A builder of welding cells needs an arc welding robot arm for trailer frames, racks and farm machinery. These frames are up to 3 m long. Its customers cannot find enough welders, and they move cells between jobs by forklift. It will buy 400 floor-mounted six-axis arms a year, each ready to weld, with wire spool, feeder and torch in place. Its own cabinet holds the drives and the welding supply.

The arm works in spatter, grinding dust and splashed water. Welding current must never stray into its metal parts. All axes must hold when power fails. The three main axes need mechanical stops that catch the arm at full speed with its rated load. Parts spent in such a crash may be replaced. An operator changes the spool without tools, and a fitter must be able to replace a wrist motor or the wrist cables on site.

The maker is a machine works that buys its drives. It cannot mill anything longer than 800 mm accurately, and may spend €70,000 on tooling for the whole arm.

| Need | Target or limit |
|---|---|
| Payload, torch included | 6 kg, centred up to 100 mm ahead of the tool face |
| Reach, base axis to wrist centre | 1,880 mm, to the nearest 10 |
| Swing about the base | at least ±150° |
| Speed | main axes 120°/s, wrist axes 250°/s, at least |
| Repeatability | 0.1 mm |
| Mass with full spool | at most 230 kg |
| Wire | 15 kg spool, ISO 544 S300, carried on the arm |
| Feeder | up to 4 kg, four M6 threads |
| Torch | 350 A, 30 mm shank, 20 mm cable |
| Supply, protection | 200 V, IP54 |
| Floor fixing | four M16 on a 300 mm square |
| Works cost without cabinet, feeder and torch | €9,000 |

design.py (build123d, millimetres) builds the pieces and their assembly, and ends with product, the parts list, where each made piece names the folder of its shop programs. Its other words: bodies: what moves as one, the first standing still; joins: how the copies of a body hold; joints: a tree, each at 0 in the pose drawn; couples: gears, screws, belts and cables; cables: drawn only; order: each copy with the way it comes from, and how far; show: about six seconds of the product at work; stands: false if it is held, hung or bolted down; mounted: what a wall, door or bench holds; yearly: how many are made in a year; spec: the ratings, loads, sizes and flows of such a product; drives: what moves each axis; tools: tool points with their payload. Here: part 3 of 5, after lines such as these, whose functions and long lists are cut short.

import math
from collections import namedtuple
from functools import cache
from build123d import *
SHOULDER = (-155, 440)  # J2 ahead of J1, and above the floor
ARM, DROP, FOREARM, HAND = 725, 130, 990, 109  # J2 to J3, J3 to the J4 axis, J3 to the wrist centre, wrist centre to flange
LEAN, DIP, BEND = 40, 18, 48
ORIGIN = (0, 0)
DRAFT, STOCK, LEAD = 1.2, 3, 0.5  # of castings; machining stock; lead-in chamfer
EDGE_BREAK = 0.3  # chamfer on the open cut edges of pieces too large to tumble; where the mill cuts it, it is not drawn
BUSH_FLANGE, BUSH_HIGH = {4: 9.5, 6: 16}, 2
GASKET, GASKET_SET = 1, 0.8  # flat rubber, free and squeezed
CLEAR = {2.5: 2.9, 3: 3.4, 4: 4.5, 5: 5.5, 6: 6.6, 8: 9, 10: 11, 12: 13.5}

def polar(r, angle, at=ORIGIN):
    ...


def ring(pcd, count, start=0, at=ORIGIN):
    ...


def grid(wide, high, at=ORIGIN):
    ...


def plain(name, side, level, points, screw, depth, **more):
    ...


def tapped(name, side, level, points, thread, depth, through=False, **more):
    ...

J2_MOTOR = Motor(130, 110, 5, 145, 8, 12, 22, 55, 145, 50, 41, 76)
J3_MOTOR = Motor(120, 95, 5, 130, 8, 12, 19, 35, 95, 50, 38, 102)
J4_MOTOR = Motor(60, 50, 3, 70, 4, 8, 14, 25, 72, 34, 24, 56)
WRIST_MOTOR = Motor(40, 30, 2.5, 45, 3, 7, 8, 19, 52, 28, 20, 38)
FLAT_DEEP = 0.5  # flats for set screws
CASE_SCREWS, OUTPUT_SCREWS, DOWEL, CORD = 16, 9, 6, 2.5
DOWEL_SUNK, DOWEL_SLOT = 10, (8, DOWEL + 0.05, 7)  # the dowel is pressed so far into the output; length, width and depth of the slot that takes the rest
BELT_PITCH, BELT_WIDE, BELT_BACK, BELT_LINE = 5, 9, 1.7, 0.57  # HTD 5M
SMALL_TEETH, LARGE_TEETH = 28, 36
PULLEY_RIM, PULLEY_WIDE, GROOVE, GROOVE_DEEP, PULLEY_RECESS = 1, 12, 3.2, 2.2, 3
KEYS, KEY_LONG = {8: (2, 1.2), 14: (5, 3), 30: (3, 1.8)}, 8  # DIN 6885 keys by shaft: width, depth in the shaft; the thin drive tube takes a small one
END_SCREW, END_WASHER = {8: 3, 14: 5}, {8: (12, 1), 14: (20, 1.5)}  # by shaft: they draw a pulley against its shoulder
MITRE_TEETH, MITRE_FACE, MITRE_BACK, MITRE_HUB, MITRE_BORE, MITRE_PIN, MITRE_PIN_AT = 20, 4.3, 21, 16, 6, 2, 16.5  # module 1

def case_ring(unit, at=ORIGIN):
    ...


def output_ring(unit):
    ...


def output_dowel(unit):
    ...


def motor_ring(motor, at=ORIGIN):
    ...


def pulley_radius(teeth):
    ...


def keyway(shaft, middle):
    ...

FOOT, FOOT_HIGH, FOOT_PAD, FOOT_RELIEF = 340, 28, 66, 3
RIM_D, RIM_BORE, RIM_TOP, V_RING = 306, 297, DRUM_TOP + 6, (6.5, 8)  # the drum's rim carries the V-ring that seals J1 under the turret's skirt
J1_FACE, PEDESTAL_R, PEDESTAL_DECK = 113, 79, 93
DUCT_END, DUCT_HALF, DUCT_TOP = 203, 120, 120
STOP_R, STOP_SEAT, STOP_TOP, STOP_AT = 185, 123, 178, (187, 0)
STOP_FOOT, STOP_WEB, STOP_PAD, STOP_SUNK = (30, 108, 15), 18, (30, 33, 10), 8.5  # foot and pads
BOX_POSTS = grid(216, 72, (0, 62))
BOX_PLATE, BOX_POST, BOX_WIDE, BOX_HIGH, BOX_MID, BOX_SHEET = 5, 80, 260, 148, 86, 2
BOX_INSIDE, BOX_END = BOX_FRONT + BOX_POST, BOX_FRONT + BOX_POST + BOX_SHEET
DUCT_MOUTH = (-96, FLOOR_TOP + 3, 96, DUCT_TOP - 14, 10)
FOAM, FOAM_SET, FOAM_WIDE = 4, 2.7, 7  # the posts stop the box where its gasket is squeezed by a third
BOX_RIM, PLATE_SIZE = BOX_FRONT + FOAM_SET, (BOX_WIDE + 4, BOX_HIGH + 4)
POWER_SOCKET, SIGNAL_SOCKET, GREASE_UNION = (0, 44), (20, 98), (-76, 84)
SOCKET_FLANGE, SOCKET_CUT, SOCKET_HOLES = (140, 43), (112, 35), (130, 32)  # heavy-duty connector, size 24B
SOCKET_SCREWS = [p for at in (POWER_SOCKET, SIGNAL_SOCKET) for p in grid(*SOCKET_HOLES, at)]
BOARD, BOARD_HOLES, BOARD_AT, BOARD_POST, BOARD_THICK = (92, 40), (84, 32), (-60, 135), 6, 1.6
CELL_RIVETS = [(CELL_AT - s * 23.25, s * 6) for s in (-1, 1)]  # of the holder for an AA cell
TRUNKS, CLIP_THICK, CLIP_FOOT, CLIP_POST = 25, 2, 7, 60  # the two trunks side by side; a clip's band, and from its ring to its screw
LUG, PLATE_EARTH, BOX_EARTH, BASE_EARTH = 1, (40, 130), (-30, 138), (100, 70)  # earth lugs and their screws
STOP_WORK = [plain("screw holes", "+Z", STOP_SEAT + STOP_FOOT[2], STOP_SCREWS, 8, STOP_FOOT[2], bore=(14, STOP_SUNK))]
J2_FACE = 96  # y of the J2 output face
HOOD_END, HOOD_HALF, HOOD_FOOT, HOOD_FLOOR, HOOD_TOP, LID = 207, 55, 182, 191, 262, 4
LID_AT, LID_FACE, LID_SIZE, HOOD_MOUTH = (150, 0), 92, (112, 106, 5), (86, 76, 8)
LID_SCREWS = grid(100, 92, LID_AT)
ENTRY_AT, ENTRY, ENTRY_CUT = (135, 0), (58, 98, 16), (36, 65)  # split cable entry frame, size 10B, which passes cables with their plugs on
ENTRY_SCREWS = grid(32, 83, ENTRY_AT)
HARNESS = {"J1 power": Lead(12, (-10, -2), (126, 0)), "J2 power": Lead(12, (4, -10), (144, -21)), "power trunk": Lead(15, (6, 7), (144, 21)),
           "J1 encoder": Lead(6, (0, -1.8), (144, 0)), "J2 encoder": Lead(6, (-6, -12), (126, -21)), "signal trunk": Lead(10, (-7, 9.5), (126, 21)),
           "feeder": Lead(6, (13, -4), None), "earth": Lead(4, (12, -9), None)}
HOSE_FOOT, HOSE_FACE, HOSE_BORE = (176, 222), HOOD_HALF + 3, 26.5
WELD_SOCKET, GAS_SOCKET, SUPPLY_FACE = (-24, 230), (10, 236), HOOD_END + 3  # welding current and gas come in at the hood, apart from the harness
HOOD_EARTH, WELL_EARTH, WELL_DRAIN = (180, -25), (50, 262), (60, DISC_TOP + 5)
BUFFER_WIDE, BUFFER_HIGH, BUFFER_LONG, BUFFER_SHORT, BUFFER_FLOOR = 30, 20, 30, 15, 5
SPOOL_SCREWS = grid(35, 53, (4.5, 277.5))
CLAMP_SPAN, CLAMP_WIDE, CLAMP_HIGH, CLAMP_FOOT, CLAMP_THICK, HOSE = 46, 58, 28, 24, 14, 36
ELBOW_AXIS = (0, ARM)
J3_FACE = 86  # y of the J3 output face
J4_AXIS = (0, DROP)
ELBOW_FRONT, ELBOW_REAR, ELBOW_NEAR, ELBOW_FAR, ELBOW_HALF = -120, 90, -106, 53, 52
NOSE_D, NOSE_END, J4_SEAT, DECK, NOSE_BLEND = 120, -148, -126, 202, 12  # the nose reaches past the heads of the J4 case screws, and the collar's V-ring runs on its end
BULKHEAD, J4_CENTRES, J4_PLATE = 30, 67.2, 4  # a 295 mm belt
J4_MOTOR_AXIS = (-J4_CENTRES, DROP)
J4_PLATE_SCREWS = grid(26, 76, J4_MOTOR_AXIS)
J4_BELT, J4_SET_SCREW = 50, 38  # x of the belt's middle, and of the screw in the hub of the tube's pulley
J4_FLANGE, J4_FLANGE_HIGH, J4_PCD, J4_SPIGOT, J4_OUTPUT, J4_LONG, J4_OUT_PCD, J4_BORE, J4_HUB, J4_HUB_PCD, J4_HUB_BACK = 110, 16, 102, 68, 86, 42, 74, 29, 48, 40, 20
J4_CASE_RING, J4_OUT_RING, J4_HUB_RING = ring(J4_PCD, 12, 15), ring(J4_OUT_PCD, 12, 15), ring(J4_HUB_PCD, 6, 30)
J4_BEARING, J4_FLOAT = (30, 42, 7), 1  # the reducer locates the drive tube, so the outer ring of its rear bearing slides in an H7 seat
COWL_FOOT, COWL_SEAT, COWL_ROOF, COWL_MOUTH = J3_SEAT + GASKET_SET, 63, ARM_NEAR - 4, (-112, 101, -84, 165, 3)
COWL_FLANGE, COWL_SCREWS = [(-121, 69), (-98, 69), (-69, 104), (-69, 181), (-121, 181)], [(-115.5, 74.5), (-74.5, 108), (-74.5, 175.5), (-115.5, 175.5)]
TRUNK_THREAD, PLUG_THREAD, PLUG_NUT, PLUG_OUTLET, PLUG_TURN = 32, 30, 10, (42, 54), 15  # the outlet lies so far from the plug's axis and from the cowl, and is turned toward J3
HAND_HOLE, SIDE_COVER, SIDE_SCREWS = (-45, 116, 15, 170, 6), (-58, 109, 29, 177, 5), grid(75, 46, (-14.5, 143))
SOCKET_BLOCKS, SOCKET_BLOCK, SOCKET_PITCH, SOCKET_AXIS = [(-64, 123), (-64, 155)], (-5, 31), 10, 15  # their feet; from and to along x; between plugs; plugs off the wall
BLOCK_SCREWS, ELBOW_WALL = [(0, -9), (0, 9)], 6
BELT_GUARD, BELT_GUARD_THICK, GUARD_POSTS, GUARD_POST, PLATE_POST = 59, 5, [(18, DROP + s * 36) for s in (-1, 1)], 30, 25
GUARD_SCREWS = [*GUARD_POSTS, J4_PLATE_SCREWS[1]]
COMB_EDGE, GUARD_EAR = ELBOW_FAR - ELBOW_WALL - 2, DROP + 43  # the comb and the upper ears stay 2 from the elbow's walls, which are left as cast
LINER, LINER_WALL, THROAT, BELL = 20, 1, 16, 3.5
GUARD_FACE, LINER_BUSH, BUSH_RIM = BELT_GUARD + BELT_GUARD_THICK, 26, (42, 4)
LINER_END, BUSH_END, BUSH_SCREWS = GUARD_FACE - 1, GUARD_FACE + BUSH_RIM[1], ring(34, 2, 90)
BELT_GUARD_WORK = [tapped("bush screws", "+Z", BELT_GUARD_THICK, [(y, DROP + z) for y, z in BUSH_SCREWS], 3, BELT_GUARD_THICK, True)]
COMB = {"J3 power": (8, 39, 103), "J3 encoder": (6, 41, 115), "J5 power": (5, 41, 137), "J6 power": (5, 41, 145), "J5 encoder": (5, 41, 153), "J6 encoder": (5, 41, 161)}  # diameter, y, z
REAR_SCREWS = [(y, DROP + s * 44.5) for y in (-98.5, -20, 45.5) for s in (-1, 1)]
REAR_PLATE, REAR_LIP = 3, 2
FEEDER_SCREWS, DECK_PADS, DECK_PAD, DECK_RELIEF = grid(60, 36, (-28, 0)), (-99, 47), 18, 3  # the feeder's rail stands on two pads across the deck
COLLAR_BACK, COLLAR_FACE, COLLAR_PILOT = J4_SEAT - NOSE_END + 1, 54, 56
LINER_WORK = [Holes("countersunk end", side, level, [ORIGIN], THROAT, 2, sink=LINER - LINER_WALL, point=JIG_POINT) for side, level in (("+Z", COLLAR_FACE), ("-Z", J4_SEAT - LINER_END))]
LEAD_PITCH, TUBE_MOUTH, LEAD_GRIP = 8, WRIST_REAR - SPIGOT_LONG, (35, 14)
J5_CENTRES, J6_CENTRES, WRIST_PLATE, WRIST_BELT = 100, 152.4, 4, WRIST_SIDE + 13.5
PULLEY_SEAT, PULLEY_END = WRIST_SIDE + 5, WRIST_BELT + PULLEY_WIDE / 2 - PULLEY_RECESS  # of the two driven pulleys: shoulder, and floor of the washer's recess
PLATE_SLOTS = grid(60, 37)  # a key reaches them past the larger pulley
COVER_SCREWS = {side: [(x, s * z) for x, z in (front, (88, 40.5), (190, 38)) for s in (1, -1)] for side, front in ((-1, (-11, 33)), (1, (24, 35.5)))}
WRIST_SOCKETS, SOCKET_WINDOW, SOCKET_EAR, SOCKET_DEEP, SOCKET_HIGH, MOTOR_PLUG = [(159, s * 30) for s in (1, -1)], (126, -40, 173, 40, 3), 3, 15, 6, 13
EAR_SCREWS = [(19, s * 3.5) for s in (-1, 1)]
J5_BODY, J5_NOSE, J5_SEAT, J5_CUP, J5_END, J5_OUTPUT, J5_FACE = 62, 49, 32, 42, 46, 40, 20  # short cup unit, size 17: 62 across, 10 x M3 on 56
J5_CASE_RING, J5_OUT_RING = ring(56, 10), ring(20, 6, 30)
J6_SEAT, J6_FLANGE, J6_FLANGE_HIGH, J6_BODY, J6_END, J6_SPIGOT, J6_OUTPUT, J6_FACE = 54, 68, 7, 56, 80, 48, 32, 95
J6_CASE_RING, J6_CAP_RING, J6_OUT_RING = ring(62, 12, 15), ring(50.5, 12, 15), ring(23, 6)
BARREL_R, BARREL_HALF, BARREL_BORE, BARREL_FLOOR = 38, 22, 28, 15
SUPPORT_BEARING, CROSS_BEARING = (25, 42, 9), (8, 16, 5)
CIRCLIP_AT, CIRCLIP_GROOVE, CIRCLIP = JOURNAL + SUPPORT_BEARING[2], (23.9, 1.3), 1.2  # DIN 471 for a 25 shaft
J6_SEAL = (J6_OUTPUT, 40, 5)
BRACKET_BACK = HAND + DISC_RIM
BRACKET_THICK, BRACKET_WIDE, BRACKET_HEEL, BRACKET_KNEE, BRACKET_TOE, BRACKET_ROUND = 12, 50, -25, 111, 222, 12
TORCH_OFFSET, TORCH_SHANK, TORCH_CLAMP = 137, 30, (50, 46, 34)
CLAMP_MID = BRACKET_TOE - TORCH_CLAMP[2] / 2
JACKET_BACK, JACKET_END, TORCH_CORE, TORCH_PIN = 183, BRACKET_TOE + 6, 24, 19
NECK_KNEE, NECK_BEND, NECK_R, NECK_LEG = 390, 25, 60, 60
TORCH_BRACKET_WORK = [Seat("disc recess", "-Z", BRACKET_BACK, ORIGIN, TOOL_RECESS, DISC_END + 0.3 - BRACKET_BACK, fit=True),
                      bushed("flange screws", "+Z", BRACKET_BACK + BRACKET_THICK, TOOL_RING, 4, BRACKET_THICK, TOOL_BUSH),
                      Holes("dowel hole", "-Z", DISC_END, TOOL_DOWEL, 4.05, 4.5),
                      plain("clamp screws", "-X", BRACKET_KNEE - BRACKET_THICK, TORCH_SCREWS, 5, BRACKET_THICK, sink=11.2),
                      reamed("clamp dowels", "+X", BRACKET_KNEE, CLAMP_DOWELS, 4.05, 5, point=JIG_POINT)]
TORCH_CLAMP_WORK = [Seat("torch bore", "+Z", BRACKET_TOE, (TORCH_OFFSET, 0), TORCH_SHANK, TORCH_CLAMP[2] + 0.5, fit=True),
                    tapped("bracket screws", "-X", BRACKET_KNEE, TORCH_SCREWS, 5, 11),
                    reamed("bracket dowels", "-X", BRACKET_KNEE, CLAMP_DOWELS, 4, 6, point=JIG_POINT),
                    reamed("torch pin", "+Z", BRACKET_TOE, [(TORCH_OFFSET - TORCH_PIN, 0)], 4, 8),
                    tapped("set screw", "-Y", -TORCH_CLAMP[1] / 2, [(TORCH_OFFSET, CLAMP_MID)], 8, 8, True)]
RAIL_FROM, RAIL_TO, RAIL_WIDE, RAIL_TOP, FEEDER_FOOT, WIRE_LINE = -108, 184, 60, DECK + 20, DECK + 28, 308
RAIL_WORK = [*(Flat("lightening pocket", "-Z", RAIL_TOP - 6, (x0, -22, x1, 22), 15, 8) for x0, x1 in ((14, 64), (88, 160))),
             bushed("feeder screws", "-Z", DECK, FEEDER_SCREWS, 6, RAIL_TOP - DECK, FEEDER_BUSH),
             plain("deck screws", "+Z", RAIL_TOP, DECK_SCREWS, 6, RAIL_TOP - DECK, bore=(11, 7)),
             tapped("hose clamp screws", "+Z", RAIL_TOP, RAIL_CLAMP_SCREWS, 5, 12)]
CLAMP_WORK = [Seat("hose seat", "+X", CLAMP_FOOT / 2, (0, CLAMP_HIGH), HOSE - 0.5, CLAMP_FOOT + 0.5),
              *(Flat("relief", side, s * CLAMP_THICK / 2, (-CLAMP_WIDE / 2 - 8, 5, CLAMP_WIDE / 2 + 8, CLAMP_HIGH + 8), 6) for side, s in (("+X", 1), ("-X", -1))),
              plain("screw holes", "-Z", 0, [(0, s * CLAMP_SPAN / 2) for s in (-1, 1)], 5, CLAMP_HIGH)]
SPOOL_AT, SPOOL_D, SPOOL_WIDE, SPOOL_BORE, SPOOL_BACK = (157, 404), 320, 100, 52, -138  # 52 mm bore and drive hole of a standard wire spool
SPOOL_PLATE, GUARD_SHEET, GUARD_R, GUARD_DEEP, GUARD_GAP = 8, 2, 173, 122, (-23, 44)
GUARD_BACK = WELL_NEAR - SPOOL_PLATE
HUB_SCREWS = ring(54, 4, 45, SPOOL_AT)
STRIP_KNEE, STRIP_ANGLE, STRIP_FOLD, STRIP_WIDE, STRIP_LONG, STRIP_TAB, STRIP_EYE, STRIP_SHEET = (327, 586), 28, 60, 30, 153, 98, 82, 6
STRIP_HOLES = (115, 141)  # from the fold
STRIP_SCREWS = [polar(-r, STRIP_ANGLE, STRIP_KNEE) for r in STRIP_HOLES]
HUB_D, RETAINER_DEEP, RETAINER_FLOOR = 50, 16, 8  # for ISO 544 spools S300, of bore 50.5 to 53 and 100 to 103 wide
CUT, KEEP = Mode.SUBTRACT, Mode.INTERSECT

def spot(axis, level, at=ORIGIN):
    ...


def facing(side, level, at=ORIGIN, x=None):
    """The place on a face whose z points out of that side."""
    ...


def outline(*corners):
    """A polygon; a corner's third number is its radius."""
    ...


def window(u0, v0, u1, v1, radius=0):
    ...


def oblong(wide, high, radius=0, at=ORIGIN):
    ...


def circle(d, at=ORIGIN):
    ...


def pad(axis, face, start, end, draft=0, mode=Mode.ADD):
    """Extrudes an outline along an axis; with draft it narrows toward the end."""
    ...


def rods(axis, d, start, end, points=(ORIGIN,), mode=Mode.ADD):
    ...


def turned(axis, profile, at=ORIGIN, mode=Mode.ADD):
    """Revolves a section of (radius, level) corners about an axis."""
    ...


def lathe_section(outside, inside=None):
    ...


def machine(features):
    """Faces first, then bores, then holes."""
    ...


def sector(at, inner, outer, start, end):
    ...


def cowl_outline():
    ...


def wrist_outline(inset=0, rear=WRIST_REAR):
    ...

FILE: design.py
# ================================================================ sawn and milled pieces
def make_lead_liner():  # keeps the wrist leads off the drive tube; fast in the collar, it turns in its bush
    with BuildPart() as liner:
        rods("Z", LINER, J4_SEAT - LINER_END, COLLAR_FACE)
        rods("Z", LINER - 2 * LINER_WALL, J4_SEAT - LINER_END, COLLAR_FACE, mode=CUT)
        machine(LINER_WORK)
    return liner.part


def stop_outline():
    foot = STOP_SEAT + STOP_FOOT[2]
    half = [(STOP_FOOT[1] / 2, STOP_SEAT, 0), (STOP_FOOT[1] / 2, foot, 2), (STOP_WEB / 2, foot, 6.5), (STOP_WEB / 2, STOP_TOP, 0)]
    return outline(*half, *((-y, z, r) for y, z, r in half[::-1]))


def make_stop_block():
    with BuildPart() as block:
        pad("X", stop_outline(), STOP_AT[0] - STOP_FOOT[0] / 2, STOP_AT[0] + STOP_FOOT[0] / 2)
        machine(STOP_WORK)
    return block.part


def make_torch_bracket():
    inner_x, inner_z = BRACKET_KNEE - BRACKET_THICK, BRACKET_BACK + BRACKET_THICK
    with BuildPart() as bracket:
        pad("Y", outline((BRACKET_HEEL, BRACKET_BACK), (BRACKET_KNEE, BRACKET_BACK, BRACKET_ROUND), (BRACKET_KNEE, BRACKET_TOE), (inner_x, BRACKET_TOE), (inner_x, inner_z), (BRACKET_HEEL, inner_z)), -BRACKET_WIDE / 2, BRACKET_WIDE / 2)
        machine(TORCH_BRACKET_WORK)
    return bracket.part


def make_torch_clamp():
    with BuildPart() as clamp:
        pad("Z", oblong(*TORCH_CLAMP[:2], 4, (BRACKET_KNEE + TORCH_CLAMP[0] / 2, 0)), BRACKET_TOE - TORCH_CLAMP[2], BRACKET_TOE)
        machine(TORCH_CLAMP_WORK)
    return clamp.part


def make_feeder_bracket():
    with BuildPart() as rail:
        pad("Z", window(RAIL_FROM, -RAIL_WIDE / 2, RAIL_TO, RAIL_WIDE / 2), DECK, RAIL_TOP)
        machine(RAIL_WORK)
    return rail.part


def make_hose_clamp():
    with BuildPart() as half:
        pad("Z", oblong(CLAMP_FOOT, CLAMP_WIDE), 0, CLAMP_HIGH)
        machine(CLAMP_WORK)
    return half.part


# ================================================================ sheet pieces, each flat on z = 0 unless it is bent
def plate(face, thick, openings=(), work=()):
    with BuildPart() as piece:
        pad("Z", face, 0, thick)
        for opening in openings:
            pad("Z", opening, 0, thick, mode=CUT)
        machine(work)
    return piece.part


def round_holes(d, points):
    return [circle(d, at) for at in points]


def slots(screw, points, along):
    """Slots that give a belt its tension."""
    return [oblong(CLEAR[screw] + 3 * along[0], CLEAR[screw] + 3 * along[1], CLEAR[screw] / 2 - 0.05, at) for at in points]


BOX_PLATE_WORK = [tapped("board posts", "+Z", BOX_PLATE, grid(*BOARD_HOLES, BOARD_AT), 3, BOX_PLATE, True), tapped("earth screw", "+Z", BOX_PLATE, [PLATE_EARTH], 5, BOX_PLATE, True)]
SPOOL_BRACKET_WORK = [plain("turret screws", "+Z", SPOOL_PLATE, SPOOL_SCREWS, 8, SPOOL_PLATE, sink=18), tapped("strip screws", "+Z", SPOOL_PLATE, STRIP_SCREWS, 5, SPOOL_PLATE, True)]
LID_WORK = [tapped("entry frame screws", "+Z", LID, ENTRY_SCREWS, 4, LID, True)]
J4_PLATE_WORK = [tapped("motor screws", "+Z", J4_PLATE, motor_ring(J4_MOTOR, J4_MOTOR_AXIS), J4_MOTOR.screw, J4_PLATE, True)]
WRIST_PLATE_WORK = [tapped("motor screws", "+Z", WRIST_PLATE, motor_ring(WRIST_MOTOR), WRIST_MOTOR.screw, WRIST_PLATE, True)]


def make_box_plate():
    return plate(oblong(*PLATE_SIZE, 2, (0, BOX_MID)), BOX_PLATE, [window(-94, 20, 94, 104, 10), *round_holes(CLEAR[6], BOX_POSTS)], BOX_PLATE_WORK)


def make_box_gasket():
    return plate(oblong(*PLATE_SIZE, 2, (0, BOX_MID)), FOAM, [oblong(*(size - 2 * FOAM_WIDE for size in PLATE_SIZE), 2, (0, BOX_MID))])

def box_openings():
    return [oblong(*SOCKET_CUT, 2, POWER_SOCKET), oblong(*SOCKET_CUT, 2, SIGNAL_SOCKET), circle(16.5, GREASE_UNION), circle(CLEAR[5], BOX_EARTH),
            *round_holes(CLEAR[6], BOX_POSTS), *round_holes(CLEAR[4], SOCKET_SCREWS)]


BOX_BEND, BOX_SEAM, BOX_RELIEF = 2 * BOX_SHEET, 0.5, 1  # outer bend radius; gap and relief at the corners


def make_connector_box():  # the four corner seams are filled with sealant before coating
    with BuildPart() as box:
        for axis, span, mid, width, across, lap in (("Z", BOX_WIDE, 0, BOX_HIGH, BOX_MID, 0), ("Y", BOX_HIGH, BOX_MID, BOX_WIDE, 0, BOX_SHEET + BOX_SEAM)):
            a, b, t = mid - span / 2, mid + span / 2, BOX_SHEET
            channel = outline((BOX_RIM, a), (BOX_END, a, BOX_BEND), (BOX_END, b, BOX_BEND), (BOX_RIM, b), (BOX_RIM, b - t), (BOX_INSIDE, b - t, t), (BOX_INSIDE, a + t, t), (BOX_RIM, a + t))
            pad(axis, channel, across - width / 2 + BOX_BEND + BOX_RELIEF, across + width / 2 - BOX_BEND - BOX_RELIEF)
            for edge in (a, b - t):
                pad(axis, window(BOX_RIM, edge, BOX_END - BOX_BEND - BOX_RELIEF, edge + t), across - width / 2 + lap, across + width / 2 - lap)
        for opening in box_openings():
            pad("X", opening, BOX_INSIDE, BOX_END, mode=CUT)
    return box.part


def make_battery_board():
    return plate(oblong(*BOARD), BOARD_THICK, round_holes(3.2, grid(*BOARD_HOLES)) + round_holes(2.6, CELL_RIVETS))


def make_hood_lid():
    return plate(oblong(*LID_SIZE, LID_AT), LID, [oblong(*ENTRY_CUT, 2, ENTRY_AT), *round_holes(CLEAR[5], [*LID_SCREWS, HOOD_EARTH])], LID_WORK)


def make_spool_bracket():
    x, z = SPOOL_AT
    face = outline((-26, 239, 8), (110, 239, 30), (x + 66, z + 6, 40), (x + 96, z + 124, 10), (x + 52, z + 152, 10), (x + 4, z + 66, 40), (-26, 316, 8))
    return plate(face, SPOOL_PLATE, round_holes(CLEAR[6], HUB_SCREWS), SPOOL_BRACKET_WORK)


def make_guard_back():
    return plate(circle(2 * GUARD_R, SPOOL_AT), GUARD_SHEET, round_holes(CLEAR[6], HUB_SCREWS))


def make_guard_band():
    with BuildPart() as band:
        pad("Z", sector(ORIGIN, GUARD_R, GUARD_R + GUARD_SHEET, 0, 360 + GUARD_GAP[0] - GUARD_GAP[1]), 0, GUARD_DEEP)
        chamfer(band.edges().filter_by(lambda e: e.length > 2 * GUARD_SHEET), EDGE_BREAK)  # hands pass these edges at each change of spool
    return band.part


# The guide strip is folded on the slant; its fold lies along x, its foot in z = 0 toward -y, and its tab rises along z.
STRIP_SKEW = 1 / math.tan(math.radians(STRIP_FOLD))
STRIP_HALF = STRIP_WIDE / 2 / math.sin(math.radians(STRIP_FOLD))
STRIP_BEND, STRIP_K = STRIP_SHEET, 0.38
STRIP_ALLOWANCE = math.pi / 2 * (STRIP_BEND + STRIP_K * STRIP_SHEET)
STRIP_EYE_AT = (STRIP_SKEW * (STRIP_ALLOWANCE + STRIP_EYE * math.sin(math.radians(STRIP_FOLD))), STRIP_SHEET + STRIP_BEND + STRIP_EYE * math.sin(math.radians(STRIP_FOLD)))
STRIP_WORK = [plain("bracket screws", "+Z", STRIP_SHEET, [polar(-r, STRIP_FOLD) for r in STRIP_HOLES], 5, STRIP_SHEET),
              tapped("conduit connector", "+Y", STRIP_BEND + STRIP_SHEET, [STRIP_EYE_AT], 6, STRIP_SHEET, True)]


def make_guide_strip():
    t, r, h, rise = STRIP_SHEET, STRIP_BEND, STRIP_HALF, math.sin(math.radians(STRIP_FOLD))
    (x0, y0), x1, tab = polar(-STRIP_LONG, STRIP_FOLD), STRIP_SKEW * STRIP_ALLOWANCE, STRIP_TAB * rise
    with BuildPart() as strip:
        pad("Z", outline((x0 - h, y0), (x0 + h, y0), (x1 + h, 0), (-h, 0)), 0, t)
        pad("X", sector((0, t + r), r, r + t, -90, 0), -h, x1 + h)
        pad("Y", outline((-h, t + r), (x1 + h, t + r), (x1 + h + STRIP_SKEW * tab, t + r + tab), (x1 - h + STRIP_SKEW * tab, t + r + tab)), r, r + t)
        machine(STRIP_WORK)
    return strip.part


def rear_outline(lip=0):
    return window(ELBOW_NEAR, DROP - ELBOW_HALF - lip, ELBOW_FAR, DROP + ELBOW_HALF + lip, 3)


def make_rear_plate():
    return plate(rear_outline(REAR_LIP), REAR_PLATE, round_holes(CLEAR[4], REAR_SCREWS))


def make_side_cover():
    return plate(window(*SIDE_COVER), REAR_PLATE, round_holes(CLEAR[4], SIDE_SCREWS))


def make_belt_guard():
    face = outline((-91, 100, 3), (4, 100), (10, 88, 2), (30, 88, 2), (36, 93), (COMB_EDGE, 93), (COMB_EDGE, 167), (36, 167),
                   (30, GUARD_EAR, 2), (8, GUARD_EAR, 2), (2, 166), (-68, 166), (-72, GUARD_EAR, 2), (-88, GUARD_EAR, 2), (-91, 166))
    notches = [notch for d, y, z in COMB.values() for notch in (circle(d - 0.2, (y, z)), window(y, z - 0.4 * d, y + 20, z + 0.4 * d))]
    return plate(face, BELT_GUARD_THICK, [circle(LINER_BUSH, J4_AXIS), circle(24, J4_MOTOR_AXIS), *round_holes(CLEAR[5], GUARD_SCREWS), *notches], BELT_GUARD_WORK)


def gasket(outer, inner, screws, size=4):
    with BuildPart() as seal:
        pad("Z", outer, 0, GASKET)
        pad("Z", inner, 0, GASKET, mode=CUT)
        rods("Z", size + 5.4, 0, GASKET, screws)
        rods("Z", CLEAR[size], 0, GASKET, screws, CUT)
    return seal.part


def make_stop_pad():
    return plate(oblong(*STOP_PAD[:2], 2), STOP_PAD[2])


def make_duct_gasket():
    return gasket(window(1 - DUCT_HALF, FOOT_RELIEF + 5, DUCT_HALF - 1, DUCT_TOP - 1, 3), window(*DUCT_MOUTH), BOX_POSTS, 6)


def make_lid_gasket():
    return gasket(oblong(*LID_SIZE, LID_AT), oblong(*HOOD_MOUTH, LID_AT), LID_SCREWS, 5)


def make_side_gasket():
    return gasket(window(*SIDE_COVER), window(*HAND_HOLE), SIDE_SCREWS)


def make_cowl_gasket():
    return gasket(cowl_outline(), window(*COWL_MOUTH), COWL_SCREWS)


def make_rear_gasket():
    return gasket(rear_outline(), window(ELBOW_NEAR + 6, DROP - 45, ELBOW_FAR - 6, DROP + 45, 4), REAR_SCREWS)


def make_near_gasket():
    return gasket(wrist_outline(), wrist_outline(3), COVER_SCREWS[-1])


def make_far_gasket():
    return gasket(wrist_outline(), wrist_outline(3), COVER_SCREWS[1])


def make_j4_motor_plate():
    y, z = J4_MOTOR_AXIS
    face = outline((y - 30, z - 31, 3), (y - 21, z - 43.5, 3), (y + 22, z - 43.5, 3), (y + 31, z - 30, 3), (y + 31, z + 30, 3), (y + 22, z + 43.5, 3), (y - 21, z + 43.5, 3), (y - 30, z + 31, 3))
    return plate(face, J4_PLATE, [circle(J4_MOTOR.pilot + 0.2, J4_MOTOR_AXIS), *slots(5, J4_PLATE_SCREWS, (1, 0))], J4_PLATE_WORK)


def make_wrist_motor_plate():
    return plate(oblong(70, 50, 4), WRIST_PLATE, [circle(WRIST_MOTOR.pilot + 0.2), *slots(4, PLATE_SLOTS, (0, 1))], WRIST_PLATE_WORK)


def make_feeder_insulator():
    return plate(window(-91, -RAIL_WIDE / 2, 50, RAIL_WIDE / 2, 3), FEEDER_FOOT - RAIL_TOP, round_holes(8.4, FEEDER_SCREWS))


# ================================================================ bought units
def body_of(*steps, cuts=()):
    """A round bought part along z, from (diameter, from, to) steps."""
    with BuildPart() as part:
        for d, start, end in steps:
            rods("Z", d, start, end)
        for d, start, end, *points in cuts:
            rods("Z", d, start, end, *points, mode=CUT)
    return part.part


def motor_outline(m, relief):
    """A servo's square frame with its corners taken off, and relieved for the screws."""
    half, cut = m.frame / 2, max(m.frame * 0.1, 2) if m.pcd < 1.17 * m.frame else m.frame * 0.06
    with BuildSketch() as sketch:
        add(outline(*((u * c - v * s, u * s + v * c) for c, s in ((1, 0), (0, 1), (-1, 0), (0, -1)) for u, v in ((half, half - cut), (half - cut, half)))))
        if relief:
            room = m.screw + 2 if m.frame > 100 else m.screw + 0.4
            for x, y in motor_ring(m):
                with Locations((x + math.copysign(20 - room, x), y + math.copysign(20 - room, y))):
                    RectangleRounded(40, 40, m.screw, mode=CUT)
    return sketch.face()


def plug(m, kind):
    """Level, height over the axis and diameter of a motor's power or encoder plug, which stands on its +x side; the small motors have the outlets of flying leads there."""
    if m.frame < 100:
        return (-m.stator / 2, m.frame / 2 + 4, 10) if kind == "power" else (-m.stator - (8 if m is WRIST_MOTOR else m.brake + 10), m.frame / 2 + 4, 8)
    return (-m.stator + 22, m.frame / 2 + (40 if m is J2_MOTOR else 26), 30) if kind == "power" else (-m.stator - m.brake - 19, m.cap / 2 + (30 if m is J2_MOTOR else 16), 20)


def stator(m):
    large, (level, high, d) = m.frame > 100, plug(m, "power")
    with BuildPart() as case:
        pad("Z", motor_outline(m, False), 0, -m.flange)
        pad("Z", motor_outline(m, True), -m.flange, -m.stator)
        rods("Z", m.pilot - 0.02, 0, m.pilot_high)
        if large:
            pad("X", oblong(40, 40, 4, (0, level)), m.frame / 2 - 1, high - 18)
        rods("X", d, m.frame / 2 - 1, high, [(0, level)])
        if m is J3_MOTOR:  # ribs along three sides
            rods("Z", 8, -m.flange - 4, -m.stator + 4, [polar(across, side + 90, polar(m.frame / 2 + 2, side)) for side in (90, 180, 270) for across in (-24, -12, 0, 12, 24)], CUT)
        rods("Z", CLEAR[m.screw], 0, -m.flange, motor_ring(m), CUT)
        rods("Z", m.shaft + 3.06, -m.stator, m.pilot_high, mode=CUT)
        rods("Z", m.frame * 0.5 + 1, -m.stator + 9, -m.flange - 4, mode=CUT)
    return case.part


def brake(m):
    with BuildPart() as case:
        pad("Z", motor_outline(m, True), -m.stator, -m.stator - m.brake)
        if m.frame > 100:
            rods("X", 20, m.frame / 2 - 1, m.frame / 2 + (22 if m is J3_MOTOR else 13), [(-10 if m is J2_MOTOR else 30, -m.stator - m.brake / 2)])
        elif m is WRIST_MOTOR:
            level, high, d = plug(m, "encoder")
            rods("X", d, m.frame / 2 - 1, high, [(0, level)])
        rods("Z", m.shaft + 3.06, -m.stator - m.brake, -m.stator, mode=CUT)
    return case.part


def encoder(m):
    start, (level, high, d) = -m.stator - m.brake, plug(m, "encoder")
    with BuildPart() as cap:
        if m is J3_MOTOR:
            rods("Z", m.cap + 4, start, start - 14)
            pad("Z", outline(*((*polar(m.cap / 2, 22.5 + 45 * k), 10) for k in range(8))), start - 14, start - m.encoder, 4)
        else:
            turned("Z", [(0, start), (m.cap / 2 + (2 if m.frame > 100 else 0), start), (m.cap / 2, start - m.encoder, 2), (0, start - m.encoder)])
        if m is J2_MOTOR:
            rods("Z", 5, start - 8, start - m.encoder, ring(m.cap + 1, 24)[3:-2], CUT)
            pad("Z", window(0, -22, m.cap / 2 + 14, 22, 3), start, start - m.encoder)  # terminal block
        elif m.frame > 100:  # the cap's four screws, in their notches
            seat, screws = start - 14, ring(m.cap - 12, 4, 45)
            rods("Z", 16, seat, start - m.encoder, ring(m.cap - 5, 4, 45), CUT)
            rods("Z", 7, seat, seat - 4, screws)
            rods("Z", 3, seat - 2, seat - 4, screws, CUT)
        if m is not WRIST_MOTOR:
            rods("X", d, m.cap / 2 - 8, high, [(0, level)])
        rods("Z", m.shaft + 3.06, start, start - m.encoder / 2, mode=CUT)
    return cap.part


def key_size(m):
    return 6, m.shaft / 2 + 2.5, m.shaft_long - 12  # DIN 6885 key: width, height over the axis, length


def keyed_end(shaft, start, end):
    """The key and the end thread of a bought shaft that carries a pulley."""
    wide, deep = KEYS[shaft]
    pad("X", window(-wide / 2, start + 1.5, wide / 2, end - 1.5), shaft / 2 - deep, shaft / 2 - deep + wide)
    rods("Z", END_SCREW[shaft], end, end - 2 * END_SCREW[shaft] - 2, mode=CUT)


def rotor(m):
    with BuildPart() as shaft:
        rods("Z", m.shaft + 3, -m.stator - m.brake - m.encoder / 2 + 1, m.pilot_high + (m.frame < 100))
        rods("Z", m.frame * 0.5, -m.stator + 9.1, -m.flange - 4.1)
        rods("Z", m.shaft - 0.01, 0, m.shaft_long)
        if m.frame > 100:
            wide, high, long = key_size(m)
            pad("X", oblong(wide, long, at=(0, m.shaft_long - long / 2 - 1)), 0, high)
            rods("Z", 6, m.shaft_long, m.shaft_long - 18, mode=CUT)
        else:
            keyed_end(m.shaft, m.pilot_high + 1, m.shaft_long)
    return shaft.part


def pulley(teeth, bore, seat, middle, rims, cuts=()):
    """A stock pulley with a keyway, and with two rims or none, along z; its hub reaches down to the shoulder that it sits on."""
    r, (wide, deep), low, high = pulley_radius(teeth), KEYS[bore], middle - PULLEY_WIDE / 2, middle + PULLEY_WIDE / 2
    with BuildPart() as wheel:
        turned("Z", [(bore / 2, seat), (bore / 2 + 7, seat), (bore / 2 + 7, low), (r, low), (r, high), (bore / 2, high)])
        with BuildSketch(Plane.XY.offset(low)), PolarLocations(r - GROOVE_DEEP + GROOVE, teeth):
            SlotOverall(2 * GROOVE, GROOVE)
        extrude(amount=PULLEY_WIDE, mode=CUT)
        for level in (low, high - PULLEY_RIM) if rims else ():
            turned("Z", [(bore / 2, level), (r + 2, level), (r + 2, level + PULLEY_RIM), (bore / 2, level + PULLEY_RIM)])
        pad("X", window(-wide / 2 - 0.01, seat, wide / 2 + 0.01, high), 0, bore / 2 - deep + wide + 0.2, mode=CUT)
        for room in cuts:
            add(room, mode=CUT)
    return wheel.part


def motor_pulley(teeth, m, middle):
    return pulley(teeth, m.shaft, m.pilot_high + 1, middle, m is J4_MOTOR)


def make_wrist_pulley():
    return pulley(SMALL_TEETH, WRIST_MOTOR.shaft, PULLEY_SEAT, WRIST_BELT, True, [body_of((16, PULLEY_END, PULLEY_END + PULLEY_RECESS))])


def make_j4_tube_pulley():  # the nose of its hub bears on the inner ring of the tube's bearing only
    relief = body_of((50, BULKHEAD, BULKHEAD + 2), cuts=[(33.7, BULKHEAD, BULKHEAD + 2)])
    return pulley(LARGE_TEETH, J4_BEARING[0], BULKHEAD, J4_BELT, False, [relief, facing("+X", 0, (0, J4_SET_SCREW)) * body_of((4, 0, 24))])


def parallel_key(shaft):
    slot = keyway(shaft, 0)
    with BuildPart() as key:
        pad("X", window(*slot.window, slot.corner), slot.level, slot.level + KEYS[shaft][0])
    return key.part


def end_washer(shaft):
    across, thick = END_WASHER[shaft]
    return body_of((across, 0, thick), cuts=[(END_SCREW[shaft] + 0.2, 0, thick)])


def cycloid_case(u):
    with BuildPart() as case:
        rods("Z", u.body - 0.02, u.pilot_high + 1, u.long)
        rods("Z", u.flange, u.flange_from, u.flange_to)
        turned("Z", [(0, 0), (u.pilot / 2 + 0.04, 0), (u.pilot / 2 + 0.04, 20), (u.pilot / 2 + 5, 20), (u.pilot / 2 + 5, u.long - 14), (u.pilot / 2 + 0.04, u.long - 14), (u.pilot / 2 + 0.04, u.long), (0, u.long)], mode=CUT)
        turned("Z", [(r, z) for r, z in grid(4, 3.4, (u.body / 2, u.flange_to + 9))], mode=CUT)
        rods("Z", CLEAR[u.screw], u.flange_from, u.flange_to, case_ring(u), CUT)
    return case.part


def cycloid_output(u):
    with BuildPart() as carrier:
        turned("Z", [(u.hub / 2 + 1.5, 0), (u.pilot / 2 - LEAD, 0), (u.pilot / 2 - 0.01, LEAD), (u.pilot / 2 - 0.01, 20.05), (u.pilot / 2 + 4.9, 20.05), (u.pilot / 2 + 4.9, u.long - 14.05),
                     (u.pilot / 2 - 0.01, u.long - 14.05), (u.pilot / 2 - 0.01, u.long), (u.hub / 2 + 1.5, u.long)])
        turned("Z", [(r, z) for r, z in grid(3.4, 4, (face_ring(u) / 2 + CORD / 2, 0))], mode=CUT)
        rods("Z", u.out_screw, 0, 2 * u.out_screw + 2, [(x, -y) for x, y in output_ring(u)], CUT)
        rods("Z", DOWEL, 0, DOWEL_SUNK, output_dowel(u), CUT)
    return carrier.part


def face_ring(u):
    return u.hub + 16  # bore of the O-ring in the output face


def input_gear(m, u):
    """Along z from the motor's flange."""
    wide, high, _ = key_size(m)
    with BuildPart() as gear:
        turned("Z", lathe_section([(u.hub / 2, m.pilot_high + 1), (u.hub / 2, m.shaft_long + 6), (u.hub / 2 - 5, m.shaft_long + 6), (u.hub / 2 - 5, u.motor_face - 8)]))
        rods("Z", m.shaft, 0, m.shaft_long, mode=CUT)
        pad("X", window(-wide / 2 - 0.01, 0, wide / 2 + 0.01, m.shaft_long), 0, high + 0.3, mode=CUT)
        rods("Z", CLEAR[6], 0, u.motor_face, mode=CUT)
        rods("Z", 11, m.shaft_long + 12, u.motor_face, mode=CUT)
    return gear.part


def make_j4_gear_case():
    return body_of((J4_FLANGE, 0, J4_FLANGE_HIGH), (J4_SPIGOT - 0.02, -8, 0), cuts=[(J4_OUTPUT + 0.06, 6, J4_FLANGE_HIGH), (J4_HUB + 0.06, -8, 6), (CLEAR[4], 0, J4_FLANGE_HIGH, J4_CASE_RING)])


def make_j4_gear_output():
    return body_of((J4_OUTPUT - 0.02, 6.05, J4_LONG), cuts=[(J4_HUB + 0.06, 6, J4_LONG - 4), (J4_BORE, 6, J4_LONG), (4, J4_LONG - 12, J4_LONG, J4_OUT_RING)])


def make_j4_wave_generator():
    return body_of((J4_HUB, -J4_HUB_BACK, J4_LONG - 4.05), cuts=[(J4_BORE, -J4_HUB_BACK, J4_LONG), (3, -J4_HUB_BACK, -J4_HUB_BACK + 9, J4_HUB_RING)])


def make_j5_gear_case():  # along z from the wrist centre toward the far side
    return body_of((J5_NOSE, BARREL_HALF + 1, J5_SEAT), (J5_BODY - 0.02, J5_SEAT, J5_END), cuts=[(J5_OUTPUT + 0.06, 0, 34), (36.06, 34, J5_CUP), (10.06, 0, J5_END), (CLEAR[3], J5_SEAT, J5_END, J5_CASE_RING)])


def make_j5_gear_output():
    return body_of((J5_OUTPUT - 0.02, J5_FACE, 33.95), cuts=[(4, J5_FACE, J5_FACE + 10, J5_OUT_RING)])


def make_j5_wave_generator():
    with BuildPart() as cam:
        add(body_of((36, 34.05, J5_CUP - 0.05), (10, 35, PULLEY_SEAT), (WRIST_MOTOR.shaft - 0.01, PULLEY_SEAT, PULLEY_END - 0.5)))
        keyed_end(WRIST_MOTOR.shaft, PULLEY_SEAT, PULLEY_END - 0.5)
    return cam.part


def make_j6_gear_case():  # along z from the wrist centre toward the tool
    end = J6_SEAT + J6_FLANGE_HIGH
    return body_of((J6_SPIGOT - 0.02, J6_SEAT - 7, J6_SEAT), (J6_FLANGE, J6_SEAT, end), (J6_BODY, end, J6_END), (J6_SEAL[1] - 0.02, J6_END, J6_END + 2),
                   cuts=[(J6_OUTPUT + 0.06, 64, 90), (30.06, 54, 64), (10.06, 40, 54), (CLEAR[3], J6_SEAT, end, J6_CASE_RING), (2.5, J6_END - 7, J6_END, J6_CAP_RING)])


def make_j6_gear_output():
    return body_of((J6_OUTPUT - 0.02, 64.05, J6_FACE), cuts=[(4, J6_FACE - 10, J6_FACE, J6_OUT_RING)])


def make_j6_wave_generator():
    with BuildPart() as cam:
        add(body_of((30, 54.05, 63.95), (10, MITRE_BACK, 55), (MITRE_BORE - 0.01, 9, MITRE_BACK)))
        rods("X", MITRE_PIN, -MITRE_BORE, MITRE_BORE, [(0, MITRE_PIN_AT)], CUT)
    return cam.part


def make_mitre_gear():
    """Straight bevel gear, module 1, along z from the apex of its pitch cone."""
    pitch, c = MITRE_TEETH / 2, math.sqrt(0.5)
    toe = 1 - MITRE_FACE * c / pitch
    flank = [(-1.6, 0.86), (-0.8, 0.89), (-0.4, 0.84), (0, 0.74), (0.5, 0.55), (0.95, 0.31)]  # height over the pitch cone, half thickness
    heel = [Vector(pitch + h * c, side * t, pitch - h * c) for side in (1, -1) for h, t in flank[::side]]
    tooth = Solid.make_loft([Wire.make_polygon([p * f for p in heel]) for f in (toe + 0.01, 0.99)], ruled=True)
    root_r, root_z = pitch - 1.25 * c, pitch + 1.25 * c
    with BuildPart() as gear:
        turned("Z", [(MITRE_BORE / 2, 8), (root_r * toe - 0.4, 8), (root_r * toe, root_z * toe), (root_r, root_z), (MITRE_HUB / 2, 12), (MITRE_HUB / 2, MITRE_BACK), (MITRE_BORE / 2, MITRE_BACK)])
        with PolarLocations(0, MITRE_TEETH):
            add(tooth)
        rods("X", MITRE_PIN, -MITRE_HUB, MITRE_HUB, [(0, MITRE_PIN_AT)], CUT)
    return gear.part


def belt(centres, teeth):
    """The cord and back of a toothed belt, round a 28-tooth pulley at the origin and another along y."""
    with BuildPart() as loop:
        for grow, mode in ((BELT_BACK, Mode.ADD), (0.02, CUT)):
            small, large = pulley_radius(SMALL_TEETH) + grow, pulley_radius(teeth) + grow
            a = math.degrees(math.asin((large - small) / centres))
            with BuildSketch() as sketch:
                with BuildLine():
                    first = ThreePointArc(polar(small, -a), (0, -small), polar(small, 180 + a))
                    second = ThreePointArc(polar(large, 180 + a, (0, centres)), (0, centres + large), polar(large, -a, (0, centres)))
                    Line(first @ 1, second @ 0)
                    Line(second @ 1, first @ 0)
                make_face()
            extrude(sketch.face(), BELT_WIDE / 2, both=True, mode=mode)
    return loop.part


def bearing_ring(size, outer):
    bore, across, wide = size
    mid = bore + (across - bore) * 0.32
    return body_of((across, 0, wide), cuts=[(mid + 0.06, 0, wide)]) if outer else body_of((mid, 0, wide), cuts=[(bore, 0, wide)])


def bearing_spacer(start, end):
    return body_of((10, start, end), cuts=[(CROSS_BEARING[0] + 0.1, start, end)])


def make_circlip():
    with BuildPart() as clip:
        pad("Z", sector(ORIGIN, CIRCLIP_GROOVE[0] / 2, CIRCLIP_GROOVE[0] / 2 + 3, 8, 352), 0, CIRCLIP)
    return clip.part


def lip_seal(bore, across, wide):
    with BuildPart() as seal:
        r, big = bore / 2, across / 2 + 0.1  # its rubber is oversize in the seat, and its lip undersize on the shaft
        turned("Z", [(big, 0), (big, wide), (r + 1, wide), (r - 0.2, wide * 0.3), (r + 0.6, wide * 0.15), (r + 1.6, wide * 0.2), (r + 2, wide - 1.5), (big - 1.2, wide - 1.5), (big - 1.2, 0)])
    return seal.part


def o_ring(bore):
    with BuildPart() as seal:
        Torus(bore / 2 + CORD / 2, CORD / 2)
    return seal.part


def make_v_ring(seat=RIM_D):  # stretched onto the drum's rim or the forearm's collar, with its lip against the turret or the elbow's nose
    r, (wide, high) = seat / 2, V_RING
    with BuildPart() as seal:
        turned("Z", [(r - 0.5, 0), (r + 4, 0), (r + 4, 3.4), (r + 1.6, 3.8), (r + wide, high - 0.8), (r + wide - 0.6, high + 0.2), (r - 0.5, 5.2)])
    return seal.part


def buffer_block(long):
    with BuildPart() as block:
        pad("Z", oblong(BUFFER_WIDE, BUFFER_HIGH, 2), 0, long)
        rods("Z", CLEAR[5], 0, long, mode=CUT)
        rods("Z", 10, BUFFER_FLOOR, long, mode=CUT)
    return block.part


def make_lead_grip():
    return body_of((LEAD_GRIP[0] + 0.4, 0, LEAD_GRIP[1]), cuts=[(5, 0, LEAD_GRIP[1], grid(LEAD_PITCH, LEAD_PITCH))])


def make_cable_entry():
    with BuildPart() as frame:
        pad("Z", oblong(*ENTRY[:2], 6, ENTRY_AT), 0, ENTRY[2])
        rods("Z", CLEAR[4], 0, ENTRY[2], ENTRY_SCREWS, CUT)
        for lead in HARNESS.values():
            if lead.grommet:
                rods("Z", lead.d, 0, ENTRY[2], [lead.grommet], CUT)
    return frame.part


def make_socket_block():  # its foot on z = 0, with the three plugs in
    start, end = SOCKET_BLOCK
    with BuildPart() as block:
        pad("Z", oblong(-2 * start, 3 * SOCKET_PITCH), 0, SOCKET_AXIS)
        pad("X", oblong(3 * SOCKET_PITCH, 14, at=(0, SOCKET_AXIS)), start, end - 12)
        for k in (-1, 0, 1):
            pad("X", oblong(SOCKET_PITCH - 1.5, 12, 1, (k * SOCKET_PITCH, SOCKET_AXIS)), end - 12, end)
        rods("Z", 3, 0, 8, BLOCK_SCREWS, CUT)
    return block.part


def make_wrist_socket():  # its ear on z = 0
    places = [(s * SOCKET_PITCH / 2, 0) for s in (-1, 1)]
    with BuildPart() as block:
        pad("Z", oblong(2 * SOCKET_PITCH + 2, 14), -SOCKET_DEEP, SOCKET_HIGH)
        pad("Z", window(0, -7, EAR_SCREWS[0][0] + 4, 7, 2), 0, SOCKET_EAR)
        rods("Z", CLEAR[3], 0, SOCKET_EAR, EAR_SCREWS, CUT)
        for x, y in places:
            pad("Z", plug_outline(0.05, x), SOCKET_HIGH, -3, mode=CUT)
            pad("X", outline((-7, 2.5), (-7.6, 2.5), (-7, 4.5)), x - 2, x + 2)  # the catch of the plug's latch
    return block.part


def plug_outline(play=0, x=0):
    """A motor's plug, keyed by one cut corner."""
    wide, high = (SOCKET_PITCH - 1.5) / 2 + play, 5.5 + play
    return outline((x - wide, -high), (x + wide, -high), (x + wide, high - 2), (x + wide - 2, high), (x - wide, high))


def make_motor_plug():
    with BuildPart() as shell:
        pad("Z", plug_outline(), -3, MOTOR_PLUG)
        pad("X", outline((-5, 10.5), (-5, 9), (-7.7, 9), (-7.7, 2.5), (-7.05, 2.5), (-7.7, 0.8), (-8.6, 0.8), (-8.6, MOTOR_PLUG + 2), (-7.7, MOTOR_PLUG + 2), (-7.7, 10.5)), -2, 2)  # latch
    return shell.part


def make_wing_screw():
    with BuildPart() as wing:
        add(body_of((8, -20, 0), (16, 0, 10)))
        pad("Y", outline((-6, 3), (6, 3), (16, 12, 3), (16, 22, 4), (5, 22, 4), (3, 10), (-3, 10), (-5, 22, 4), (-16, 22, 4), (-16, 12, 3)), -2, 2)
    return wing.part


def spacer(flats, long, thread, stud):
    with BuildPart() as post:
        pad("Z", outline(*ring(flats / math.cos(math.pi / 6), 6)), 0, long)
        rods("Z", thread, 0, -stud)
        rods("Z", thread, long, long - min(2 * thread, long - 1), mode=CUT)
    return post.part


def make_panel_socket():
    with BuildPart() as socket:
        pad("Z", oblong(*SOCKET_FLANGE, 4), 0, 4)
        pad("Z", oblong(120, SOCKET_FLANGE[1], 5), 4, 24)
        pad("Z", oblong(SOCKET_CUT[0] - 1, SOCKET_CUT[1] - 2, 2), 0, -16)
        pad("Z", oblong(SOCKET_CUT[0], SOCKET_CUT[1] - 2, 2), 24, 12, mode=CUT)
        rods("Z", CLEAR[4], 0, 4, grid(*SOCKET_HOLES), CUT)
    return socket.part


FITTING_HIGH, FITTING_SHANK = 24, 12


def fitting(thread, bore=0):
    """A round connector, union or gland that screws into a wall."""
    with BuildPart() as part:
        pad("Z", outline(*ring((thread + 4) / math.cos(math.pi / 6), 6)), 0, 6)
        rods("Z", thread + 3, 6, FITTING_HIGH - (10 if bore else 0))
        rods("Z", thread, 0, -FITTING_SHANK)
        if bore:
            rods("Z", bore, -FITTING_SHANK, FITTING_HIGH, mode=CUT)
    return part.part


def make_trunk_connector():
    with BuildPart() as connector:
        add(fitting(TRUNK_THREAD))
        turned("Z", [(PLUG_THREAD / 2, 6), (TRUNK_THREAD, 6), (TRUNK_THREAD, FITTING_HIGH), (PLUG_THREAD / 2, FITTING_HIGH)], mode=CUT)
    return connector.part


def make_trunk_plug():  # its coupling nut, its angled shell and its gland
    out, high = PLUG_OUTLET
    with BuildPart() as shell:
        turned("Z", [(0, FITTING_HIGH), (PLUG_THREAD / 2, FITTING_HIGH), (PLUG_THREAD / 2, PLUG_NUT), (18, PLUG_NUT), (18, 34, 2), (15, 34), (15, high + 14, 8), (0, high + 14)])
        rods("X", 22, 0, out, [(0, high)])
    return shell.part


def make_welding_socket():  # the lug of the welding lead is bolted across its stud
    with BuildPart() as socket:
        add(fitting(20))
        rods("Z", 12, 0, HOSE_FOOT[0] - SUPPLY_FACE - 8)
    return socket.part


def make_hose_gland():
    with BuildPart() as gland:
        add(fitting(32, HOSE_BORE))
        turned("Z", [(HOSE_BORE / 2, 12), (21, 12), (21, 32, 2), (HOSE / 2 + 0.2, 32), (HOSE / 2 + 0.2, 18), (HOSE_BORE / 2, 18)])
    return gland.part


def make_conduit_connector():
    return body_of((6, -STRIP_SHEET, 0), (14, 0, 9), cuts=[(2.5, -STRIP_SHEET, 9)])


def clip_centre(d):
    return -d / 2 - CLIP_THICK - CLIP_FOOT, d / 2 + CLIP_THICK

def p_clip(d):  # its foot on z = 0, round its screw
    with BuildPart() as clip:
        rods("Y", d + 2 * CLIP_THICK, -8, 8, [clip_centre(d)])
        pad("Z", outline((clip_centre(d)[0], -8), (CLIP_FOOT, -8, 6), (CLIP_FOOT, 8, 6), (clip_centre(d)[0], 8)), 0, CLIP_THICK)
        rods("Y", d, -8, 8, [clip_centre(d)], CUT)
        rods("Z", 8.4, 0, CLIP_THICK, mode=CUT)
    return clip.part


def make_earth_lug():
    with BuildPart() as lug:
        rods("Z", 10, 0, LUG)
        pad("Z", window(0, -2, 14, 2), 0, LUG)
        rods("X", 5, 8, 16, [(0, 2.5)])
        rods("Z", 5.3, 0, LUG, mode=CUT)
    return lug.part


def hex_nut(thread, flats, high):
    with BuildPart() as nut:
        pad("Z", outline(*ring(flats / math.cos(math.pi / 6), 6)), 0, high)
        rods("Z", thread, 0, high, mode=CUT)
    return nut.part


def insulating_bush(screw, long):
    return body_of((BUSH_FLANGE[screw], 0, BUSH_HIGH), (screw + 2, -long, 0), cuts=[(screw + 0.2, -long, BUSH_HIGH)])


def make_wire_feeder():
    """In the elbow's coordinates."""
    z = WIRE_LINE
    with BuildPart() as feeder:
        pad("Z", window(-69, -25, 13, 25, 2), FEEDER_FOOT, FEEDER_FOOT + 11)
        pad("Y", outline((-89, FEEDER_FOOT + 8, 30), (66, FEEDER_FOOT + 8, 34), (66, z + 12, 6), (-89, z + 12, 6)), 22, -6)
        pad("Y", outline((-82, FEEDER_FOOT + 15, 24), (59, FEEDER_FOOT + 15, 28), (59, z + 20), (-82, z + 20)), 10, -6, mode=CUT)
        turned("Y", [(0, 14), (62, 14), (62, 10), (68, 10), (68, 46, 8), (30, 52), (30, 60, 3), (0, 60)], (-15, z + 18))  # printed-armature motor
        pad("Y", outline((-88, z + 16, 3), (-58, z + 12), (-52, z + 1, 3), (-28, z + 1, 3), (-20, z + 16), (0, z + 16), (8, z + 1, 3), (32, z + 1, 3), (38, z + 16), (54, z + 16, 3), (54, z + 33, 5), (-88, z + 35, 5)), 15, -15)  # pressure arms
        for x in (-41, 21):
            turned("Y", [(0, 12), (18, 12), (18, -6), (13, -8), (12, -36, 2), (0, -36)], (x, z - 20))  # feed rolls and their nuts
        rods("Y", 18, 12, -6, [(-10, z)])
        for x in (-59, 37):
            turned("Z", [(0, z + 30), (5, z + 30), (5, z + 40), (12, z + 42), (12, z + 72, 3), (0, z + 72)], (x, 0))  # pressure screws
        pad("X", oblong(30, 32, 4, (0, z)), -116, -86)
        rods("X", 17, -88, -66, [(0, z)])
        rods("X", 19, 52, 73, [(0, z)])
        rods("Y", 6, -15, -11, [(-102, z + 5)], CUT)
        pivots = [(-80, z + 27), (46, z + 25)]  # screws of the pressure arms
        rods("Y", 9, -15, -18, pivots)
        rods("Y", 4, -15, -18, pivots, CUT)
        rods("Z", 6, FEEDER_FOOT, FEEDER_FOOT + 11, FEEDER_SCREWS, CUT)
    return feeder.part


def make_wire_spool():  # along z from its back flange
    with BuildPart() as spool:
        r, w = SPOOL_D / 2, SPOOL_WIDE
        turned("Z", [(SPOOL_BORE / 2, 0), (r, 0), (r, 4), (r - 14, 4), (r - 14, w - 4), (r, w - 4), (r, w), (SPOOL_BORE / 2, w)])
        rods("Z", 11, 0, 25, [(44.5, 0)], CUT)
    return spool.part


HUB_FOOT = SPOOL_BACK - GUARD_BACK + GUARD_SHEET  # the hub's foot, below the spool's back flange


def make_hub_spindle():
    return body_of((68, 0, 9), (20, 9, 84), cuts=[(6, 0, 9, ring(54, 4, 45))])


def make_hub_sleeve():
    end = -HUB_FOOT + SPOOL_WIDE
    with BuildPart() as sleeve:
        add(body_of((104, 9.02, -HUB_FOOT), (HUB_D, -HUB_FOOT, end), cuts=[(20.06, 0, 84.05), (44.4, end - RETAINER_DEEP, end), (8, end - 30, end)]))
        rods("Z", 10, -HUB_FOOT, -HUB_FOOT + 18, [(44.5, 0)])
    return sleeve.part


def make_cable_nut():
    z = JACKET_BACK
    with BuildPart() as nut:
        turned("Z", lathe_section([(17, z - 17), (17, z - 12), (18.5, z - 12), (18.5, z)], [(10, z - 17), (10, z - 10), (TORCH_CORE / 2, z - 10), (TORCH_CORE / 2, z)]))
        rods("Y", 4, 16, 19, [(0, z - 6)], CUT)  # for a pin spanner
    return nut.part


def make_torch_body():
    with BuildPart() as body:
        turned("Z", lathe_section([(TORCH_CORE / 2, JACKET_BACK - 9), (TORCH_CORE / 2, JACKET_END), (21, JACKET_END), (21, 243)], [(2.5, JACKET_BACK - 9), (2.5, 243)]))
    return body.part


def make_torch_jacket():
    r = TORCH_SHANK / 2 - 0.02
    with BuildPart() as jacket:
        turned("Z", lathe_section([(r, JACKET_BACK), (r, BRACKET_TOE), (22, BRACKET_TOE), (22, JACKET_END)], [(TORCH_CORE / 2, JACKET_BACK), (TORCH_CORE / 2, JACKET_END)]))
        pad("Z", window(TORCH_PIN - 2.5, -2.01, 26, 2.01, 1.9), BRACKET_TOE, BRACKET_TOE + 4.3, mode=CUT)
        pad("Y", oblong(16, 12, at=(0, CLAMP_MID)), TORCH_SHANK / 2 - 2 * FLAT_DEEP, TORCH_SHANK, mode=CUT)
    return jacket.part


def make_shock_sensor():
    with BuildPart() as sensor:
        pad("Z", outline((-28, -14, 4), (-16, -21, 4), (21, -21, 12), (21, 21, 12), (-16, 21, 4), (-28, 14, 4)), 243, 277)
        rods("Y", 8, 21, 16, [(-12, 251)], CUT)
        rods("Z", 5, 243, 277, mode=CUT)
    return sensor.part


def make_torch_insulator():
    with BuildPart() as body:
        turned("Z", [(2.5, 277), (20, 277), (20, 290, 4), (13, 296), (13, 299), (17, 299), (17, 303), (12, 305), (12, 314), (2.5, 314)])
        rods("Z", 7, 281, 297, ring(42, 6, 30), CUT)  # flutes for the fingers
    return body.part


def make_neck_nut():
    with BuildPart() as nut:
        turned("Z", lathe_section([(16, 314), (16, 339)], [(2.5, 314), (2.5, 339)]))
        pad("Y", window(10, 316, 23, 337, 2), -7, 7)
        rods("Y", 4.5, 7, 4, [(19, 321), (19, 332)], CUT)  # the heads of its two pinch screws
    return nut.part


def make_torch_neck():
    with BuildPart() as neck:
        with BuildLine(Plane.XZ) as path:
            FilletPolyline((0, 339), (0, NECK_KNEE), polar(NECK_LEG, 90 - NECK_BEND, (0, NECK_KNEE)), radius=NECK_R)
        with BuildSketch(Plane.XY.offset(339)):
            Circle(7.5)
            Circle(2.5, mode=CUT)
        sweep(path=path.line)
    return neck.part


def make_nozzle_holder():  # along z from the end of the neck
    return body_of((19, 0, 24), (11, 24, 56), cuts=[(5, 0, 56)])


def make_gas_nozzle():
    with BuildPart() as nozzle:
        turned("Z", [(5.5, 24), (9, 24), (9, 80), (8, 87), (6.5, 87), (7, 40), (5.5, 36)])
    return nozzle.part


TIP_END = 97


def make_contact_tip():
    with BuildPart() as tip:
        turned("Z", [(0.65, 56), (4, 56), (4, 84), (1.8, TIP_END), (0.65, TIP_END)])
    return tip.part


@cache
def screw(name):
    """ISO 4762 cap, ISO 7380 button and ISO 10642 countersunk screws, ISO 4026 set screws and ISO 2338 dowels."""
    norm, size = name.split()
    d, long = (float(v) for v in size.lstrip("M").split("x"))
    r, tip, key = d / 2, min(0.12 * d, 0.6), {2.5: 2, 3: 2.5, 4: 3, 5: 4, 6: 5, 8: 6, 10: 8, 12: 10}[d]
    head = {2.5: 4.5, 3: 5.5, 4: 7, 5: 8.5, 6: 10, 8: 13, 10: 16, 12: 18}[d] / 2
    tops = {"ISO4762": [(r, 0), (head, 0), (head, 0.9 * d), (0.9 * head, d), (0, d)], "ISO7380": [(r, 0), (0.95 * d, 0), (0.95 * d, 0.08 * d), (0.8 * d, 0.28 * d), (0.39 * d, 0.55 * d), (0, 0.55 * d)],
            "ISO10642": [(r, -0.62 * d), (1.12 * d, 0), (0, 0)], "ISO4026": [(r, 0), (0, 0)]}
    with BuildPart() as part:
        if norm == "ISO2338":
            turned("Z", [(0, 0), (r - 0.4, 0), (r, 0.4), (r, long - 0.4), (r - 0.4, long), (0, long)])
        else:
            turned("Z", [(0, -long), (r - tip, -long), (r, tip - long), *tops[norm]])
            top = tops[norm][-1][1]
            pad("Z", outline(*ring((key if norm == "ISO4762" else d * 0.52) / math.cos(math.pi / 6), 6)), top, top - min(0.5 * d, top + long / 2) * (1 if norm == "ISO4762" else 0.65), mode=CUT)
    return part.part


WORLD = Location()
ARM_AT = Pos(spot("Y", 0, SHOULDER)) * Rot(0, LEAN, 0)
ELBOW_AT = ARM_AT * Pos(0, 0, ARM) * Rot(0, -LEAN - DIP, 0)
FORE_AT = ELBOW_AT * Pos(-FOREARM, 0, DROP)
HAND_AT = FORE_AT * Rot(0, -BEND, 0)
TOOL_AT = HAND_AT * facing("-X", 0, x="+Z")
TORCH_AT = TOOL_AT * Pos(TORCH_OFFSET, 0, 0) * Rot(0, 0, 180)
NOZZLE_AT = TORCH_AT * Pos(0, 0, NECK_KNEE) * Rot(0, NECK_BEND, 0) * Pos(0, 0, NECK_LEG)
J1_GEAR_AT, J2_GEAR_AT, J3_GEAR_AT = facing("+Z", J1_FACE), ARM_AT * facing("-Y", J2_FACE), ARM_AT * facing("-Y", J3_FACE, ELBOW_AXIS)
J2_CASE_AT, J3_CASE_AT = facing("-Y", J2_FACE, SHOULDER), ELBOW_AT * facing("-Y", J3_FACE)
J4_GEAR_AT = ELBOW_AT * facing("-X", J4_SEAT, J4_AXIS)
DRIVE_AT = ELBOW_AT * facing("+X", 0, J4_AXIS)
J5_GEAR_AT = FORE_AT * facing("+Y", 0, x="+Z")
J5_OUTPUT_AT, TRUNNION_AT = HAND_AT * facing("+Y", 0), HAND_AT * facing("-Y", 0)
